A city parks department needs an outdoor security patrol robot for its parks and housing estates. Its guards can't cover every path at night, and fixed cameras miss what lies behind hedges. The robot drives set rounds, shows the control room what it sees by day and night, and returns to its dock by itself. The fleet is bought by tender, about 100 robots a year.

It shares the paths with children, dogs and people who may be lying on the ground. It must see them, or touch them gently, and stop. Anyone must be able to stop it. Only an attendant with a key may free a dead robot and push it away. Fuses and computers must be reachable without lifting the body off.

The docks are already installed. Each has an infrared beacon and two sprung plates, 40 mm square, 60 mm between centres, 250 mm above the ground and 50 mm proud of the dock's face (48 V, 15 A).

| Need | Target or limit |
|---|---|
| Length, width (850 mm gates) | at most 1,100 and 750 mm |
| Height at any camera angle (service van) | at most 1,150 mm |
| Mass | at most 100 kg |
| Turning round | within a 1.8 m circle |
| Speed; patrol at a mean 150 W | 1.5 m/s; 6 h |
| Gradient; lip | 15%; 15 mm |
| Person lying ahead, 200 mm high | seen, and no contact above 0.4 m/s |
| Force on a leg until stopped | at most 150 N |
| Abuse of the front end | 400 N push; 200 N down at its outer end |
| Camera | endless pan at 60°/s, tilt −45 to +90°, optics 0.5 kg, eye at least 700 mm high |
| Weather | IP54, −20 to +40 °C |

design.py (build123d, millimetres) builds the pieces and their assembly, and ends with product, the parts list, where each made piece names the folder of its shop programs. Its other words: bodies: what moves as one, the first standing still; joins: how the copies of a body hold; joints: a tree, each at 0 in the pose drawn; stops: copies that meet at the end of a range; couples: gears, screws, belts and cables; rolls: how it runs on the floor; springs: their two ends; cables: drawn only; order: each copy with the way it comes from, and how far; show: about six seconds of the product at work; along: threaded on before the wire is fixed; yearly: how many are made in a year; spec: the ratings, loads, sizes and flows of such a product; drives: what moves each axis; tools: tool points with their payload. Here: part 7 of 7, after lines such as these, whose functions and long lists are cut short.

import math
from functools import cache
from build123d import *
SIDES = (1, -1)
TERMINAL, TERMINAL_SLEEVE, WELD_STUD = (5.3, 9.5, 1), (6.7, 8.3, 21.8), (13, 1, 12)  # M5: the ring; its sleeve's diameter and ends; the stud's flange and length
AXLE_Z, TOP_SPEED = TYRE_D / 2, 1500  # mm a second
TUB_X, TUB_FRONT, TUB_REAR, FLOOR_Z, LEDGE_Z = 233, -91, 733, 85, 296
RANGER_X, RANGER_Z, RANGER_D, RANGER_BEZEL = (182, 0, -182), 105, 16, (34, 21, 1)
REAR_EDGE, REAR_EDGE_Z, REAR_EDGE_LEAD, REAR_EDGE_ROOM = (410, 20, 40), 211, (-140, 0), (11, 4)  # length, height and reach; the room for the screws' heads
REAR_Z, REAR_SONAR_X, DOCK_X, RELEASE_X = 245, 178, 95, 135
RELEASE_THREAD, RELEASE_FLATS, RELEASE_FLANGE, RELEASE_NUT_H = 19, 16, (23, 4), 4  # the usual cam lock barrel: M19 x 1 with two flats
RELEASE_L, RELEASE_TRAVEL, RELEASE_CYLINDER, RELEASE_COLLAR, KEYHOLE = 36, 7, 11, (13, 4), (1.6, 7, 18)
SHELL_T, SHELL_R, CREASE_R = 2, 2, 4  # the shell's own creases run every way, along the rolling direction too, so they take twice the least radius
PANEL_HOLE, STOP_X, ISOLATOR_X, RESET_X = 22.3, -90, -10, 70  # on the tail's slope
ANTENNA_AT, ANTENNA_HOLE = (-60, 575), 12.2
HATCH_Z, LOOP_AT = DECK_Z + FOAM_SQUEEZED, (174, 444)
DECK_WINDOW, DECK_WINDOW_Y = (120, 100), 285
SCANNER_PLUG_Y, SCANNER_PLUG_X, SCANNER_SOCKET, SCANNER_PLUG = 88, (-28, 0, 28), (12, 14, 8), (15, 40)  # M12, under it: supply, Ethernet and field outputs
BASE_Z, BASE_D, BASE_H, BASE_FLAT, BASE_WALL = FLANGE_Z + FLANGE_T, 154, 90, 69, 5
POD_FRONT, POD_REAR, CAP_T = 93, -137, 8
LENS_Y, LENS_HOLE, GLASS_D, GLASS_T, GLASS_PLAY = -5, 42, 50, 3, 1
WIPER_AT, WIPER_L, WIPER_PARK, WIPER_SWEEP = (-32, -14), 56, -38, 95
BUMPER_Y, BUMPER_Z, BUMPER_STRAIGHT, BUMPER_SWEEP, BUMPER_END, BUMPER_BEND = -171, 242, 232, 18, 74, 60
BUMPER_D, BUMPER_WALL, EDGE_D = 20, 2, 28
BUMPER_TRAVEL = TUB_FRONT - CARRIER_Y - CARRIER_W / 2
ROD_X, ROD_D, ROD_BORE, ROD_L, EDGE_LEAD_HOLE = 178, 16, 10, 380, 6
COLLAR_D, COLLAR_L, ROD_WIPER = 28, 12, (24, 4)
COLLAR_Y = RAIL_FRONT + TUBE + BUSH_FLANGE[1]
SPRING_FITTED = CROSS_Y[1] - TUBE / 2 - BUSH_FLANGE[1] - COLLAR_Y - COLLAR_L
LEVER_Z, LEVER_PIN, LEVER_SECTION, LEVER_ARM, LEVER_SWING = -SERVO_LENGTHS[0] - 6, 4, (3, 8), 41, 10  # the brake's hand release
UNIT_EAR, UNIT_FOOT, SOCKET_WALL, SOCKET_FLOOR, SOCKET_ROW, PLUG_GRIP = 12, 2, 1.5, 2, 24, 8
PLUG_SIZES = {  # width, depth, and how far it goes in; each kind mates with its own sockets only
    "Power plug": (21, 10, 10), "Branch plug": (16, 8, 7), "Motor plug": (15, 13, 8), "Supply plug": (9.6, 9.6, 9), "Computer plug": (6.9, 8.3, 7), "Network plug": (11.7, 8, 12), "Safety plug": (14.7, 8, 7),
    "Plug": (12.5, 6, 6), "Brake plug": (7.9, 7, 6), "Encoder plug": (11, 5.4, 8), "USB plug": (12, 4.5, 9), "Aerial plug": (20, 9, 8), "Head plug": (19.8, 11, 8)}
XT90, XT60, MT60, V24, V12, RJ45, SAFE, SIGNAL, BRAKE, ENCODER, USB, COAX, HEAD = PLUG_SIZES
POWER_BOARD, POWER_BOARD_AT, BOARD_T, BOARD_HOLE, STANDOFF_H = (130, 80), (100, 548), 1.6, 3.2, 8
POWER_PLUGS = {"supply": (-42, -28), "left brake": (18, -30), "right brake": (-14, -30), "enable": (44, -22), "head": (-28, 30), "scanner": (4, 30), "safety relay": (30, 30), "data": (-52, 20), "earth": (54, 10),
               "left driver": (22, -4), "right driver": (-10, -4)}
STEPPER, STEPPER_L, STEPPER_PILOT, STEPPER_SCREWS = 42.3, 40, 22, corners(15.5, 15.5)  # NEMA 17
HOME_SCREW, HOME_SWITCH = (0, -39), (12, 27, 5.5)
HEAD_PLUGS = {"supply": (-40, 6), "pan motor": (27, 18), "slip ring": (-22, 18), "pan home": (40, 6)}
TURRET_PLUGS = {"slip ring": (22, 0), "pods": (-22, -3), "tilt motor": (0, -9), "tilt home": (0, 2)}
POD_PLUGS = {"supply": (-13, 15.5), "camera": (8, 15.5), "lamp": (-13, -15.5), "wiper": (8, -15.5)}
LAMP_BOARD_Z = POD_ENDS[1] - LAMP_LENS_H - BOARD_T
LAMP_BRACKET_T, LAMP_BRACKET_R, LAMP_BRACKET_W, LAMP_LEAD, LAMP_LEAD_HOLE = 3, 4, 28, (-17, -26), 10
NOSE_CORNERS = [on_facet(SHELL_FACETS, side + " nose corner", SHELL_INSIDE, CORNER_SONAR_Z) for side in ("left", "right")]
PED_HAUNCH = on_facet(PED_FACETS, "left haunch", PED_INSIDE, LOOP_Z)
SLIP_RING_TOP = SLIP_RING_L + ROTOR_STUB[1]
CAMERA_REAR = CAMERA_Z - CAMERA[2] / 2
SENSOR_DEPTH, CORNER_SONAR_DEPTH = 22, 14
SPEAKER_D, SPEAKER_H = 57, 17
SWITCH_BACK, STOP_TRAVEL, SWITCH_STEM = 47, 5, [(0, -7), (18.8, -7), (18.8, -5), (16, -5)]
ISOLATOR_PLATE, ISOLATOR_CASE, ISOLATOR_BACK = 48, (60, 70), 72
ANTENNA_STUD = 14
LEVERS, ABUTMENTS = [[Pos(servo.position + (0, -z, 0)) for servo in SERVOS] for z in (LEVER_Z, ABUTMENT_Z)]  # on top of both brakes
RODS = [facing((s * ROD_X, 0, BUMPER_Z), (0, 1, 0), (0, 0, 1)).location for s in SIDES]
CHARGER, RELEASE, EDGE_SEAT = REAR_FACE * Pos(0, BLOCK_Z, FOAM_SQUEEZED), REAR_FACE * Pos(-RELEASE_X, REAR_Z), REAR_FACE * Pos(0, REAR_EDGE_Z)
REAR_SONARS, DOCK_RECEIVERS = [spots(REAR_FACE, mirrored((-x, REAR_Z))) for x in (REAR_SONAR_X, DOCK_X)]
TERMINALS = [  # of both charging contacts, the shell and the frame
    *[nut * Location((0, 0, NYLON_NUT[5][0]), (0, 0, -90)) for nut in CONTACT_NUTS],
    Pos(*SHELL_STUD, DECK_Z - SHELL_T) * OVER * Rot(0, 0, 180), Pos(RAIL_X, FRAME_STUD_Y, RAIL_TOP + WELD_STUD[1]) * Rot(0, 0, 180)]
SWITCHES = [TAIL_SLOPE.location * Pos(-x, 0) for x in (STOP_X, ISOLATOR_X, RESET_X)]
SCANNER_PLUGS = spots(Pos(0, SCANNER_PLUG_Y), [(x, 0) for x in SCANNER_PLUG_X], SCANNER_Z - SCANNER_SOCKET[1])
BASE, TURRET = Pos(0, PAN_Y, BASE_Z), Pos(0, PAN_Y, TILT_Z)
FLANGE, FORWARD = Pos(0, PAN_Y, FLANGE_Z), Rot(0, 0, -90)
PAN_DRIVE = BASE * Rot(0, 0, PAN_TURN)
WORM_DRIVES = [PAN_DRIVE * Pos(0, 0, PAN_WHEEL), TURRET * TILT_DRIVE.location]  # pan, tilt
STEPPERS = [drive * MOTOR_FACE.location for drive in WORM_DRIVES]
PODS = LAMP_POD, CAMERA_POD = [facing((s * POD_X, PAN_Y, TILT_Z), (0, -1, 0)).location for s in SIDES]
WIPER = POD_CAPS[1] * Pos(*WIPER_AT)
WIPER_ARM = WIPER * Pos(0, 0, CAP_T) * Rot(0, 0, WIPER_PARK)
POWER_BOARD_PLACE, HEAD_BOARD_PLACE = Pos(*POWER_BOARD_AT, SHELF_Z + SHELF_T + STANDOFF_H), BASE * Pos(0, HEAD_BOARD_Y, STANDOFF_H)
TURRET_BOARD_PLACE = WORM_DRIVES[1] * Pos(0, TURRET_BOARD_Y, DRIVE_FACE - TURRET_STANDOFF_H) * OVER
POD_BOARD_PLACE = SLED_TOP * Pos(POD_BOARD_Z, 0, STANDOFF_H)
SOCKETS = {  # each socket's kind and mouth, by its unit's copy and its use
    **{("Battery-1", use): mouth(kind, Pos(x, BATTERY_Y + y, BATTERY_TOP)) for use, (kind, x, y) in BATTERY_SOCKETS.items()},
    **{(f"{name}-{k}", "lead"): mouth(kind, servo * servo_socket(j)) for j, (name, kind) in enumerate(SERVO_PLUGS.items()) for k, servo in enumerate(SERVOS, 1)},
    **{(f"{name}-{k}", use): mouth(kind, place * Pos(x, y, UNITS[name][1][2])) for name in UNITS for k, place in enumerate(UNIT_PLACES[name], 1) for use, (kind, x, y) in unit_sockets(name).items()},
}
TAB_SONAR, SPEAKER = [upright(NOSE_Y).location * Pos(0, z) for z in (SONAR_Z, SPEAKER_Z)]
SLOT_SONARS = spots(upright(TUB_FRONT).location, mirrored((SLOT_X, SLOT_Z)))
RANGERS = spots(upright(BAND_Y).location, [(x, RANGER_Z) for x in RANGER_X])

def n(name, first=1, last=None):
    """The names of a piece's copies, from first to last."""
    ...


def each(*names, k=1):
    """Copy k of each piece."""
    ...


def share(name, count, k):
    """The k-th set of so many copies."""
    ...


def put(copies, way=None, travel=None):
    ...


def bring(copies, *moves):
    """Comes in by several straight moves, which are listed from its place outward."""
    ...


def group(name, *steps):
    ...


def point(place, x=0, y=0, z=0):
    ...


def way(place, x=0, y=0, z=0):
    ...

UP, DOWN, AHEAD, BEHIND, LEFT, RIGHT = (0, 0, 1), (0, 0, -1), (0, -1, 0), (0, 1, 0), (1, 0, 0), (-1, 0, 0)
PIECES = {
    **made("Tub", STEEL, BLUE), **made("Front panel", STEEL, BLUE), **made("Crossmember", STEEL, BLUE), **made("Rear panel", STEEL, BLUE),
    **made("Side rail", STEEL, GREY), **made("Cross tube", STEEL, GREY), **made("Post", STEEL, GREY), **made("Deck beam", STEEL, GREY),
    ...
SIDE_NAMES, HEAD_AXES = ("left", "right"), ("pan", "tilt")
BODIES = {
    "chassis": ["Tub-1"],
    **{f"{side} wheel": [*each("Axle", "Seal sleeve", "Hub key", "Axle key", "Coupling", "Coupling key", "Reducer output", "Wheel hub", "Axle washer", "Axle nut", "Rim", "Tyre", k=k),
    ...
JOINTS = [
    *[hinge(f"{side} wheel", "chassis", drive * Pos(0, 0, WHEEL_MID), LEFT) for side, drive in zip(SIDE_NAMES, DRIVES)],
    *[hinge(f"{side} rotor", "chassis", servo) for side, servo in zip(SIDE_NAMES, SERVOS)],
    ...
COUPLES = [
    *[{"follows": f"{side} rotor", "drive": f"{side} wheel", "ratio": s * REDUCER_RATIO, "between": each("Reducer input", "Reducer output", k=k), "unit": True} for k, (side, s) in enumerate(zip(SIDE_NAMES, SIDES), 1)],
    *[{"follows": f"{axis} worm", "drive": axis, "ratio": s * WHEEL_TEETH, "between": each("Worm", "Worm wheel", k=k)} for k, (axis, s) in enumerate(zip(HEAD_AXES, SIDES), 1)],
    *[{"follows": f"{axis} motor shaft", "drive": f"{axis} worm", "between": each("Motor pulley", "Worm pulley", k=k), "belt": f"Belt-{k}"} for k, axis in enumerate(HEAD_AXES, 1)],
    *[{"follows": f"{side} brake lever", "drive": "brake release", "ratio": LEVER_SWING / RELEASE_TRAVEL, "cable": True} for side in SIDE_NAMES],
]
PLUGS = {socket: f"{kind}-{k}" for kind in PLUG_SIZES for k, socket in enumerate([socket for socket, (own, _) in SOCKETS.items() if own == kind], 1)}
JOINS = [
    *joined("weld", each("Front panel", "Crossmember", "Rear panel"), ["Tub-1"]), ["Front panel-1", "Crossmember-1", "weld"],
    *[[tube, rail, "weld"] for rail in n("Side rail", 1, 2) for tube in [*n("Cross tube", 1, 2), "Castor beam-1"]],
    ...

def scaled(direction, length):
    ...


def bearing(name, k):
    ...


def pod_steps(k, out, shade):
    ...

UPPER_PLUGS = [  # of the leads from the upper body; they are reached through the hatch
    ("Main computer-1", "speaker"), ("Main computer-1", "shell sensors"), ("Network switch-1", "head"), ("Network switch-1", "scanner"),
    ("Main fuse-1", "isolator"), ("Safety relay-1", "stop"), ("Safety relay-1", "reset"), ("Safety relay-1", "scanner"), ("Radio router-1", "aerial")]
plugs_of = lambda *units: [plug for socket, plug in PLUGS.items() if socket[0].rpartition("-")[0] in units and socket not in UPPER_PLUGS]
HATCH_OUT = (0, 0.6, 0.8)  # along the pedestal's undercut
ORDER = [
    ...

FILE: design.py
    group("damper", put(["Pedestal lid-1"]), put(["@damper ring"], UP, 10), *[put([f"Buffer plate-{k}", f"Buffer rubber-{k}", f"Buffer plate-{k + 4}"], UP, 55) for k in (1, 2, 3, 4)],
          put([*n("Buffer nut", 1, 4), "Lid gasket-1"], DOWN, 25), put(n("Gasket spacer", 1, 8), DOWN, 25),
          put([*n("Coupler stud", 1, 2), "Breather-1"], UP, 20), put(["Head coupler-1"], DOWN, 20), put(n("Coupler nut", 1, 2), DOWN, 40), put(plugs_of("Head coupler"), DOWN, 25)),
    group("head", put(["Pan base-1"]), put(bearing("Pan", 1), UP, 45), put(bearing("Pan", 2), UP, 30), put(["Pan circlip-1"], UP, 15), put(["Pan seal-1"], UP, 15),
          put(["@turret unit"], UP, 75), *[put([copy], DOWN, 90) for copy in (*each("Clamp ring", "Home switch", "Home screw"), "@pan wheel", *each("Disc spring", "Tab washer", "Lock nut"))],
          bring(["@pan drive"], way(PAN_DRIVE, y=2.5), scaled(DOWN, 85)), put(n("Carrier dowel", 1, 2), UP, 190), put(n("Carrier screw", 1, 2), UP, 190),
          bring(["@tilt drive"], (-4, 0, 0), (0, 2.5, 0), scaled(RIGHT, 160)), put(n("Carrier dowel", 3, 4), LEFT, 35), put(n("Carrier screw", 3, 4), LEFT, 30),
          put(n("Turret standoff", 1, 2), RIGHT, 160), put(["Turret board-1"], RIGHT, 160), put(n("Board screw", 13, 14), RIGHT, 160),
          put(["Arm key-1"], AHEAD, 90), put(["Stop arm-1"], RIGHT, 60), put(["Arm screw-1"], AHEAD, 90), put(["Tilt circlip-2"], RIGHT, 45), put(bearing("Tilt", 2), RIGHT, 45),
          put(["@head floor"], DOWN, 75), put(n("Base screw", 1, 4), DOWN, 25),  # the dog's lug is first turned to the spindle's notch; the slip ring's leads go up to the turret board while the turret is open
          put(n("Turret dowel", 1, 2), RIGHT, 110), put(["Turret gasket-1"], RIGHT, 120), put(n("Turret shim", 1, 3), RIGHT, 120), put(["@turret lid"], RIGHT, 120), put(n("Turret screw", 1, 3), LEFT, 110),
          put(["@damper"], DOWN, 25),
          *[bring(share("Buffer nut", 2, k), scaled(UP, 20), scaled(out, 60)) for k, out in enumerate((AHEAD, BEHIND), 3)],
          *pod_steps(1, LEFT, "Sunshade"), *pod_steps(2, RIGHT, "Camera sunshade"),
          group("lamp", put(["Lamp bracket-1"]), put(n("Clinch nut M4", 17, 18), UP, 10), put(["Lamp board-1"], AHEAD, 10), put(["Lens holder-1"], AHEAD, 15), put(n("Holder screw", 1, 2), AHEAD, 25), put(n("Lamp lens", 1, 7), AHEAD, 15)),
          group("camera unit", put(["Camera sled-1"]), put(["Camera-1"], UP, 10), put(n("Camera screw", 1, 2), DOWN, 20), put(n("Standoff", 9, 12), UP, 70), put(["Pod board-1"], UP, 70), put(n("Board screw", 9, 12), UP, 70)),
          put(["@lamp"], AHEAD, 200), put(["@camera unit"], AHEAD, 200), put(n("Sled screw", 1, 4), DOWN, 20),
          group("lamp front", put(["Lamp cap-1"]), put(["Lamp window-1"], BEHIND, 10)),
          group("camera front", put(["Camera cap-1"]), put(["Camera window-1"], AHEAD, 10), put(["Wiper O-ring-1"], BEHIND, 10), put(each("Wiper motor", "Wiper shaft"), BEHIND, 20), put(n("Wiper screw", 1, 2), BEHIND, 40),
                group("blade", put(["Blade holder-1"]), put(["Wiper blade-1"], BEHIND, 10)),
                group("wiper head", put(["Wiper hub-1"]), put(["Wiper arm-1"], AHEAD, 10), put(n("Leaf screw", 1, 2), AHEAD, 15), put(["@blade"], BEHIND, 10), put(n("Blade screw", 1, 2), AHEAD, 15)),
                put(["Park pin-1"], AHEAD, 20), put(["@wiper head"], AHEAD, 15), put(["Wiper hub screw-1"], way(WIPER_ARM, x=-1), 25)),
          put(n("Pod gasket", 1, 2), AHEAD, 40), put(n("Pod gasket", 3, 4), BEHIND, 20), put(n("Cap shim", 1, 8), AHEAD, 40), put(n("Cap shim", 9, 16), BEHIND, 20),
          put(["@lamp front"], AHEAD, 40), put(["@camera front"], AHEAD, 70), put(n("Rear cap", 1, 2), BEHIND, 20),
          put(n("Cap screw", 1, 8), AHEAD, 45), put(n("Cap screw", 9, 16), BEHIND, 30)),
    group("upper body", put(["@cover"]), put(["@beam 1"], DOWN, 220), put(["@beam 2"], DOWN, 220), put(n("Foot washer", 1, 6), UP, 10), put(["@pedestal"], UP, 30), put(n("Pedestal bolt", 1, 6), UP, 210),
          put(n("Scanner bracket", 1, 2), UP, 20), put(n("Bracket screw", 1, 4), UP, 100), put(each("Scanner body", "Scanner optics", "Scanner display"), UP, 160),
          *[step for k, out in enumerate((LEFT, RIGHT), 1) for step in (put(n("Pivot screw", k), out, 20), put(each("Star knob", "Knob stud", k=k), out, 25))],
          put(n("Scanner plug", 1, 3), DOWN, 180), put(["Scanner hood-1"], UP, 60), put(n("Hood screw", 1, 2), LEFT, 15), put(n("Hood screw", 3, 4), RIGHT, 15),
          put(["@head"], UP, 50), *[put([screw], UP, 20) for screw in n("Lid screw", 1, 8)]),
    put(["@upper body"], UP, 220), put(n("Deck screw", 1, 4), UP, 50),
    bring(n("Tail shim", 1, 4), scaled(DOWN, 22), scaled(BEHIND, 50)),
    *[step for k in (1, 2, 3, 4) for step in (group(f"tail screw {k}", put(n("Tail screw", k)), put(n("Tail washer", k), AHEAD, 25)), put([f"@tail screw {k}"], BEHIND, 30))],
    *[bring([PLUGS[socket]], scaled(UP, round(HATCH_Z + 15 - point(SOCKETS[socket][1])[2])), scaled(HATCH_OUT, 300)) for socket in UPPER_PLUGS],
    put(["@hatch"], HATCH_OUT, 100), put(n("Hatch screw", 1, 10), UP, 20),
]


def lead(d, colour, *corners):
    """A cable through its corners, which are rounded; a corner is a point on the chassis, or a body and a point."""
    bodies, points = zip(*[(c[0], Vector(c[1])) if isinstance(c[0], str) else ("chassis", Vector(c)) for c in corners])
    legs = [b - a for a, b in zip(points, points[1:])]
    needs = [0, *[math.tan(math.radians(u.get_angle(v)) / 2) for u, v in zip(legs, legs[1:])], 0]
    through = [(bodies[0], points[0], legs[0])]
    for k in range(1, len(legs)):
        radius = min(5 * d, *[(legs[j].length - 0.5) / (needs[j] + needs[j + 1] + 1e-6) for j in (k - 1, k)])
        through += [(bodies[k], points[k] + leg.normalized() * (side * radius * needs[k]), leg) for side, leg in ((-1, legs[k - 1]), (1, legs[k]))][needs[k] < 0.01:]
    through.append((bodies[-1], points[-1], legs[-1]))
    return {"d": d, "finish": colour + " rubber", "through": [[body, [round(v, 1) for v in at], [round(v, 3) for v in along.normalized()]] for body, at, along in through]}


def outlet(name, use="lead", k=1):
    """Where the cable leaves a plug of the unit's k-th copy."""
    return SOCKETS[f"{name}-{k}", use][1] * Pos(0, 0, PLUG_GRIP)


def rise(place, z):
    """From a terminal straight up or down to the height z."""
    return [point(place), [*point(place)[:2], z]]


def drop(place, z):
    return rise(place, z)[::-1]


def hop(d, colour, start, end, z):
    return lead(d, colour, *rise(start, z), *drop(end, z))


def stub(place, length, x=0, y=0, z=0):
    """From a terminal at x, y, z of the place straight back."""
    return [point(place, x, y, z), point(place, x, y, z - length)]


def on(body, *points):
    return [(body, p) for p in points]


def near(place, *points):
    return [point(place, *p) for p in points]


power, head, turret, pod = [{name: place * Pos(*at, BOARD_T) for name, at in plugs.items()} for place, plugs in (
    (POWER_BOARD_PLACE, POWER_PLUGS), (HEAD_BOARD_PLACE, HEAD_PLUGS), (TURRET_BOARD_PLACE, TURRET_PLUGS), (POD_BOARD_PLACE, POD_PLUGS))]
relay, computer, switch, coupler = [lambda use, name=name: outlet(name, use) for name in ("Safety relay", "Main computer", "Network switch", "Head coupler")]
driver = lambda use, k: outlet("Servo driver", use, k)
sleeve = lambda k, more: near(TERMINALS[k], *[(TERMINAL_SLEEVE[2] + x, 0, TERMINAL_SLEEVE[0] / 2) for x in (0, more)])
sonar_back = lambda place, x, length=14, depth=SENSOR_DEPTH: stub(place, length, x, 0, -depth)
corner_back = lambda k, y=0: stub(NOSE_CORNERS[k].location, 26, 0, y, -CORNER_SONAR_DEPTH)
REAR_SENSORS = [REAR_SONARS[0], *DOCK_RECEIVERS, REAR_SONARS[1]]

# Supply rails, and what hangs on them:
# 48 V, 50 A (100 A peak): battery, main fuse (60 A), isolator, contactor's line side (2 x 6 mm2). The line side feeds both converters, and the switched side the power stages of both servo drivers
#     (15 A rated, 30 A peak; each 2 x 4 mm2). The precharge unit bridges the contactor with 22 ohm.
# Charging, 15 A: both contacts (4 mm2 each), charge guard, the battery's charging inlet. The guard's diode leaves the contacts dead off the dock, and its 20 A fuse guards the leads.
#     Below 5 degrees the battery's protection board first feeds the pack's heater (150 W) from the charging inlet, and only then lets the cells charge.
#     The battery's protection board reports to the main computer. Two receivers on the rear panel steer the robot onto the dock's beacon; the dock's contacts are sprung plates.
# 24 V, 10 A, live whenever the isolator is on: converter, power board; there fused outlets for the head (3 A), scanner (2 A), safety relay (1 A), both drivers' logic (1 A) and both brakes (0.3 A each).
# 12 V, 10 A: converter, main computer, vision computer, network switch and router. The main computer feeds the inertial unit, the speaker, and three chains of sensors: in the shell, the tub's front and its rear.
# The 48 V side floats. Frame and shell each have a stud of their own, with a lead to the power board's 0 V, which is their common earth.
# Wheel motors: phases (3 x 2.5 mm2) and encoder each to its servo driver. The drivers take their commands, and report that they are ready, over CAN only.
# Start: the drivers' logic is up before the contactor. With the stop button out, the reset button makes the safety relay close the precharge for 0.5 s, then the contactor, and then lift the drivers' safe torque off.
# Emergency stop: only the stop button (two channels) or a fault of the stop circuit. The relay sets safe torque off on both drivers, drops the contactor (whose mirror contact it watches), tells the computer,
#     and opens two separate outputs: the brakes' feed, and that of pan, tilt and wiper. Only the reset button ends it; the head then finds its home, as it does before each round.
# Protective stop: the scanner's near field (0.3 m ahead of the bumper) and both safety edges stop the wheels only, by the drivers' safe stop. The contactor and the head's feed stay on, so the camera keeps its aim.
#     The relay then sets safe direction, away from the obstacle. After the near field or the front edge: backward at 0.2 m/s, with both muted and the rear edge on guard.
#     After the rear edge: forward at 0.1 m/s, with it and the near field muted and the front edge on guard. 2 s after the input has cleared, the robot drives on without a reset.
# Speed: the relay holds the drivers to 0.4 m/s, from which the robot stops in 35 of the bumper's 45. It allows 1.5 m/s only after the scanner's far field and the low fields of both slot sonars have been clear for 3 s.
#     Each slot sonar has a lead of its own to the relay. Its lobe passes over the bumper, and from 0.3 to 1.3 m ahead of it the two see a body 200 high across the robot's width; slowing to 0.4 m/s takes 0.75 m
#     (0.15 s, then 2 m/s2). From rest the drivers ramp at 0.25 m/s2, which keeps the first 0.3 m under 0.4 m/s.
#     Backward, and in turns on the spot, the tail moves at 0.2 m/s at most: the rear edge switches in 5 and the robot stops in 17.5 more, and nothing hard stands within 24.5 of the edge's tip.
# Brakes: each lets go only while the relay feeds it and its driver's brake output is on, so the robot parks on them. Without power, the attendant's key in the lock on the rear panel opens both through Bowden cables.
#     The lock's switch makes the relay set safe torque off, and the key comes out only with the brakes on again.
# Head board, 24 V and motor feed, with RS-485 from the main computer by way of the power board and the head coupler: one stepper driver (1.2 A) for pan, and one for tilt through the slip ring; two Hall home inputs.
#     The head's lead is threaded through its glands bare, and clamped in a screw terminal plug at each end. A TVS array at the board's plug guards the RS-485 pair
# Slip ring, 12 tracks: 24 V, 0 V, motor feed, tilt motor 4, tilt home 1, Ethernet 4. Its bare leads, and those to the pods, end in the turret board's terminals; the tilt's home switch takes its 24 V there.
# Pod board: 24 V for the camera, 12 V for the lamp board (0.35 A) through one of the camera's relays, and a bridge on the motor feed for the wiper, which the other relay starts; its encoder counts from the park pin. There is no fan.
HARNESS = [  # diameter, colour, both ends, and the height at which it runs between them
    (8, "red", outlet("Battery", "power"), outlet("Main fuse", "battery"), 400), (8, "red", outlet("Main fuse", "contactor"), outlet("Contactor", "line"), 365),
    (7, "red", outlet("Contactor", "left"), driver("power", 1), 200), (7, "red", outlet("Contactor", "right"), driver("power", 2), 200),
    (7, "red", outlet("Contactor", "24 V"), outlet("Converter 24 V", "in"), 195), (7, "red", outlet("Contactor", "12 V"), outlet("Converter 12 V", "in"), 195),
    (5, "red", outlet("Contactor", "precharge"), outlet("Precharge unit", "link"), 185),
    (7, "red", outlet("Charge guard", "battery"), outlet("Battery", "charge"), 410), (3, "purple", outlet("Battery", "data"), computer("battery"), 384),
    (5, "red", outlet("Converter 24 V", "out"), power["supply"], 350), (4, "red", power["safety relay"], relay("supply"), 380),
    (4, "red", power["left driver"], driver("logic", 1), 380), (4, "red", power["right driver"], driver("logic", 2), 390),
    (4, "yellow", relay("left"), driver("safe stop", 1), 390), (4, "yellow", relay("right"), driver("safe stop", 2), 415),
    (4, "yellow", relay("contactor"), outlet("Contactor", "coil"), 385), (4, "yellow", relay("enable"), power["enable"], 420), (3, "purple", relay("computer"), computer("safety relay"), 375),
    (4, "purple", driver("bus", 1), computer("left"), 365), (4, "purple", driver("bus", 2), computer("right"), 380),
    (4, "red", outlet("Converter 12 V", "main"), computer("supply"), 372), (4, "red", outlet("Converter 12 V", "vision"), outlet("Vision computer", "supply"), 377),
    (4, "red", outlet("Converter 12 V", "switch"), switch("supply"), 375), (4, "red", outlet("Converter 12 V", "router"), outlet("Radio router", "supply"), 382),
    (5, "blue", switch("main"), computer("network"), 390), (5, "blue", switch("vision"), outlet("Vision computer", "network"), 396), (5, "blue", switch("router"), outlet("Radio router", "network"), 380),
    (3, "black", computer("inertial"), outlet("Inertial unit", "data"), 370), (3, "purple", computer("head"), power["data"], 370),
]
CABLES = [
    *[hop(*row) for row in HARNESS],
    lead(8, "red", *near(SWITCHES[1], *[(10, ISOLATOR_CASE[1] / 2 + y, 14 - ISOLATOR_BACK) for y in (0, 32)]), *drop(outlet("Main fuse", "isolator"), 421)),
    lead(3, "yellow", *rise(outlet("Precharge unit", "coil"), 230), (50, 384, 245), (50, 384, 378), (50, 620, 378), *drop(relay("precharge"), 378)),
    *[lead(4, colour, *sleeve(k, 72), *drop(outlet("Charge guard", "contacts") * Pos(4 * s, 0), sleeve(k, 72)[1][2])) for k, (s, colour) in enumerate(zip((-1, 1), ("red", "black")))],
    lead(4, "green", *sleeve(2, 25), (*sleeve(2, 25)[1][:2], 426), *drop(power["earth"] * Pos(0, -2), 426)),
    lead(4, "green", *sleeve(3, 28), (*sleeve(3, 28)[1][:2], 402), *drop(power["earth"] * Pos(0, 2), 402)),
    *[lead(d, colour, point(outlet(part, k=k)), (s * x, point(outlet(part, k=k))[1], AXLE_Z), (s * x, 226, AXLE_Z), (s * x, 226, z), *drop(driver(use, k), z))
      for k, s in enumerate(SIDES, 1) for d, colour, part, x, use, z in ((7, "orange", "Servo stator", 157, "motor", 186), (4, "green", "Servo encoder", 116, "encoder", 170))],
    *[lead(4, "black", point(outlet("Servo brake", k=k)), (s * 173, point(outlet("Servo brake", k=k))[1], AXLE_Z + 14), (s * 173, 335, AXLE_Z), (s * 173, 335, 420), *drop(power[f"{side} brake"], 420)) for k, (s, side) in enumerate(zip(SIDES, SIDE_NAMES), 1)],
    *[lead(5, "black", *on(f"{side} brake lever", point(lever, z=LEVER_ARM)), point(abutment, 0, 30, LEVER_ARM), (x, 262, 218), (x, 480, 222), (RELEASE_X + 3.5 * s, 530, REAR_Z), *on("brake release", point(RELEASE, -3.5 * s, 0, 4 - RELEASE_L)))
      for s, side, lever, abutment, x in zip(SIDES, SIDE_NAMES, LEVERS, ABUTMENTS, (62, -60))],
    lead(3, "yellow", *near(RELEASE, (0, RELEASE_THREAD / 2, -18), (0, 135, -18)), *drop(relay("release"), REAR_Z + 135)),
    *[lead(5, "yellow", *stub(SWITCHES[k], 18, 0, 0, -SWITCH_BACK), *way_there, *drop(relay(use), 386)) for k, use, way_there in ((0, "stop", [(STOP_X, 590, 386), (30, 590, 386)]), (2, "reset", []))],
    lead(4, "yellow", *on("bumper", (ROD_X, BUMPER_Y - BUMPER_D / 2, BUMPER_Z), (ROD_X, 245, BUMPER_Z), (ROD_X, 245, 300)), (ROD_X, 290, 394), (186, 590, 394), *drop(relay("front edge"), 394)),
    lead(4, "yellow", *[(REAR_EDGE_LEAD[0], y, z) for y, z in ((TUB_REAR, REAR_EDGE_Z), (714, REAR_EDGE_Z), (714, 300))], (-100, 707, 326), (150, 707, 326), (167, 700, 378), *drop(relay("rear edge"), 378)),
    *[lead(4, "yellow", *start, (*start[1][:2], 372), (s * x, 230, 372), (s * x, 400, z), *drop(relay(f"{side} sonar"), z))
      for s, side, sonar, x, z in zip(SIDES, SIDE_NAMES, SLOT_SONARS, (116, 128), (390, 391)) for start in [sonar_back(sonar, 0)]],
    lead(6, "black", *rise(Pos(*ANTENNA_AT, HATCH_Z + SHELL_T - ANTENNA_STUD), 428), *drop(outlet("Radio router", "aerial"), 428)),
    *[lead(5, colour, ("scanner", point(plug, z=SCANNER_SOCKET[2] - SCANNER_PLUG[1])), (point(plug)[0], SCANNER_PLUG_Y, 352), (x, 135, 352), (x, 190, 358), (x, 260, z), *drop(end, z))
      for plug, colour, x, z, end in zip(SCANNER_PLUGS, ("red", "blue", "yellow"), (-70, 70, 100), (424, 414, 424), (power["scanner"], switch("scanner"), relay("scanner")))],
    lead(3, "black", *stub(SPEAKER, 16, 0, 0, -SHELL_T - SPEAKER_H), (-112, -50, 390), (-112, 330, 406), *drop(computer("speaker"), 406)),
    *[lead(3, "grey", *corner_back(k, -4), (s * 150, -66, 318), *sonar_back(TAB_SONAR, s * 4, 12)[::-1]) for k, s in enumerate(SIDES)],
    lead(3, "grey", *corner_back(1, 6), (-180, 40, 412), (-180, 330, 412), *drop(computer("shell sensors"), 412)),
    lead(3, "grey", *sonar_back(SLOT_SONARS[0], -38, 14), *sonar_back(SLOT_SONARS[1], 38, 14)[::-1]),
    lead(3, "grey", *sonar_back(SLOT_SONARS[0], 34, 28), (162, -30, 205), (185, -37, 175), *sonar_back(RANGERS[0], 3, 11)[::-1]),
    *[lead(3, "grey", *sonar_back(RANGERS[k], -3, 11), (RANGER_X[k] - 3, -37, 135), (RANGER_X[k] - 25, -58, 160), (RANGER_X[k + 1] + 25, -58, 160), (RANGER_X[k + 1] + 3, -37, 135), *sonar_back(RANGERS[k + 1], 3, 11)[::-1]) for k in (0, 1)],
    lead(3, "grey", *sonar_back(RANGERS[2], -3, 11), (-185, -37, 165), (-162, -20, 200), (-162, -20, 388), (-166, 330, 388), *drop(computer("tub sensors"), 388)),
    *[lead(4, "grey", *sonar_back(a, 4, 26), point(Pos((a.position + b.position) / 2), 0, -58, -12), *sonar_back(b, -4, 26)[::-1]) for a, b in zip(REAR_SENSORS, REAR_SENSORS[1:])],
    lead(4, "grey", *sonar_back(REAR_SENSORS[-1], 4, 22), (-182, 689, 214), (-204, 716, 214), (-204, 716, 370), (-186, 560, 370), *drop(computer("rear sensors"), 370)),

    lead(6, "black", *rise(power["head"] * Pos(0, 0, PLUG_SIZES[HEAD][1]), 408), (*LOOP_AT, 408), (*LOOP_AT, 503), (130, 492, 510), *near(PED_HAUNCH.location, (0, 0, 36), (0, 0, -50)), *drop(coupler("supply in"), 565)),
    lead(5, "blue", *rise(switch("head"), 398), (30, DECK_WINDOW_Y + 10, 398), (30, DECK_WINDOW_Y + 10, 545), *drop(coupler("network in"), 545)),
    lead(6, "black", *rise(coupler("supply out"), 580), (-22, 376, 580), *near(BASE, (-22, -6, -33), (-39, 6, -12), (-39, 6, 40)), *drop(head["supply"], BASE_Z + 40)),
    lead(5, "blue", *rise(coupler("network out"), 586), *drop(FLANGE * Pos(4, 0, -8), 586)),
    lead(4, "grey", *rise(head["slip ring"], BASE_Z + 48), *near(BASE, (-45, 13, 48), (-45, 13, -29)), *drop(FLANGE * Pos(-4, 0, -8), BASE_Z - 29)),
    lead(3, "red", *near(STEPPERS[0], (0, -STEPPER / 2, 5 - STEPPER_L), (0, -42, 5 - STEPPER_L)), *near(BASE, (-4, -24, 42)), *drop(head["pan motor"], BASE_Z + 42)),
    lead(2, "grey", *near(WORM_DRIVES[0], (0, HOME_SCREW[1] - 5, 12), (0, HOME_SCREW[1] - 14, 12), (6, HOME_SCREW[1] - 14, -10)), *drop(head["pan home"], BASE_Z + 40)),
    lead(5, "grey", *on("turret", point(FLANGE, z=SLIP_RING_TOP), *near(TURRET, (0, 0, -40)), *near(turret["slip ring"], (19, 0, 4), (3, 0, 4)))),
    lead(3, "red", *on("turret", *near(turret["tilt motor"], (0, 0, 0), (0, 0, 18)), *near(TURRET, (2, -24, 20)), *near(STEPPERS[1], (14, -STEPPER / 2 - 12, 5 - STEPPER_L), (14, -STEPPER / 2, 5 - STEPPER_L)))),
    lead(2, "grey", *on("turret", *near(turret["tilt home"], (0, 0, 0), (0, 0, 14), (0, 18, 14)), *near(WORM_DRIVES[1], (0, HOME_SCREW[1] - 19, 12), (0, HOME_SCREW[1] - 5, 12)))),
    lead(3, "red", *on("turret", *near(turret["pods"], (-3, -5, 4), (-15, -12, 6), (-10, -10, 38))), *on("pods", *near(TURRET, (-16, -34, -3), (-21, -16, -1), (-27, 0, -1.5), (-48, 0.3, -3)), *near(CAMERA_POD, (8, -3, -0.3)), *near(pod["supply"], (0, 0, 24), (0, 0, 0)))),
    lead(4, "blue", *on("turret", *near(turret["pods"], (-3, 2, 4), (-17, -7, 6), (-13, -5, 33))), *on("pods", *near(TURRET, (-8, -36, 4), (-14, -16, 1.5), (-28, -2.5, 1)), *near(CAMERA_POD, (0, 1, 1.4), (0, 1, CAMERA_REAR)))),
    lead(3, "red", *on("pods", *near(pod["camera"], (0, 0, 0), (0, 0, 14)), *near(CAMERA_POD, (10, -12, 0), (10, -12, CAMERA_REAR)))),
    lead(3, "red", *on("pods", *near(pod["lamp"], (0, 0, 0), (0, 0, 30)), *near(CAMERA_POD, (-10, 2.4, -2.2)), *near(LAMP_POD, (-12, 2.4, -2.2), (*LAMP_LEAD, 30), (*LAMP_LEAD, LAMP_BOARD_Z)))),
    lead(3, "grey", *on("pods", *near(pod["wiper"], (0, 0, 0), (0, 0, 14)), *near(CAMERA_POD, (*WIPER_AT, 0)), point(WIPER, z=-32))),
]

product = {
    "name": "Outdoor security patrol robot",
    "yearly": 100,
    "pieces": PIECES,
    "bodies": BODIES,
    "joins": JOINS,
    "joints": JOINTS,
    "couples": COUPLES,
    "drives": [
        *[{"joint": f"{side} wheel", "by": each("Servo stator", "Servo rotor", k=k), "rated": 28, "peak": 60, "speed": round(math.degrees(TOP_SPEED / AXLE_Z)), "brake": True} for k, side in enumerate(SIDE_NAMES, 1)],
        *[{"joint": axis, "by": each("Stepper caps", "Stepper shaft", k=k), "rated": 4, "peak": 8, "speed": speed} for k, (axis, speed) in enumerate(zip(HEAD_AXES, (60, 40)), 1)],
        {"joint": "wiper", "by": each("Wiper motor", "Wiper shaft"), "rated": 0.1, "peak": 0.25, "speed": 180},
    ],
    "tools": [{"on": "Camera-1", "at": point(CAMERA_POD, 0, LENS_Y, POD_FRONT), "payload_kg": 0.5}],
    "rolls": {"along": list(AHEAD), "wheels": [[f"{side} {wheel}", f"{tread}-{k}"] for wheel, tread in (("wheel", "Tyre"), ("castor wheel", "Castor wheel")) for k, side in enumerate(SIDE_NAMES, 1)]},
    "stops": [{"joint": "bumper", "at": 0, "between": ["Rod collar-1", "Rod bush-1"]}, {"joint": "bumper", "at": BUMPER_TRAVEL, "between": ["Bumper carrier-1", "Front panel-1"]},
              {"joint": "wiper", "at": 0, "between": ["Blade holder-1", "Park pin-1"]}],
    "springs": [{"copy": f"Bumper spring-{k}", "from": ["bumper", point(rod, z=COLLAR_Y + COLLAR_L)], "to": ["chassis", point(rod, z=COLLAR_Y + COLLAR_L + SPRING_FITTED)]} for k, rod in enumerate(RODS, 1)],
    "cables": CABLES,
    "order": ORDER,
    "show": [
        {"move": {"roll": 500, "pan": -60}, "seconds": 1.5}, {"move": {"roll": 900, "pan": 70, "tilt": 50}, "seconds": 1.5}, {"light": True, "move": {"tilt": -30, "wiper": WIPER_SWEEP}, "seconds": 1},
        {"move": {"pan": 360, "tilt": 0, "wiper": 0}, "seconds": 1.5}, {"move": {"roll": 0}, "seconds": 1.5},
    ],
    "spec": {
        "size": [960, 659, 945],
        "grams": 75000,
        "volts": 48, "watts": 150, "run_hours": 6, "ip": 54,
        "loads": [*[{"joint": f"{side} wheel", "newton_metres": 28} for side in SIDE_NAMES], *[{"joint": axis, "newton_metres": 4} for axis in HEAD_AXES], {"joint": "bumper", "newtons": 400},
                  {"on": "Bumper tube-1", "newtons": 200, "way": list(DOWN), "at": [BUMPER_STRAIGHT, BUMPER_Y, BUMPER_Z]}],
    },
}
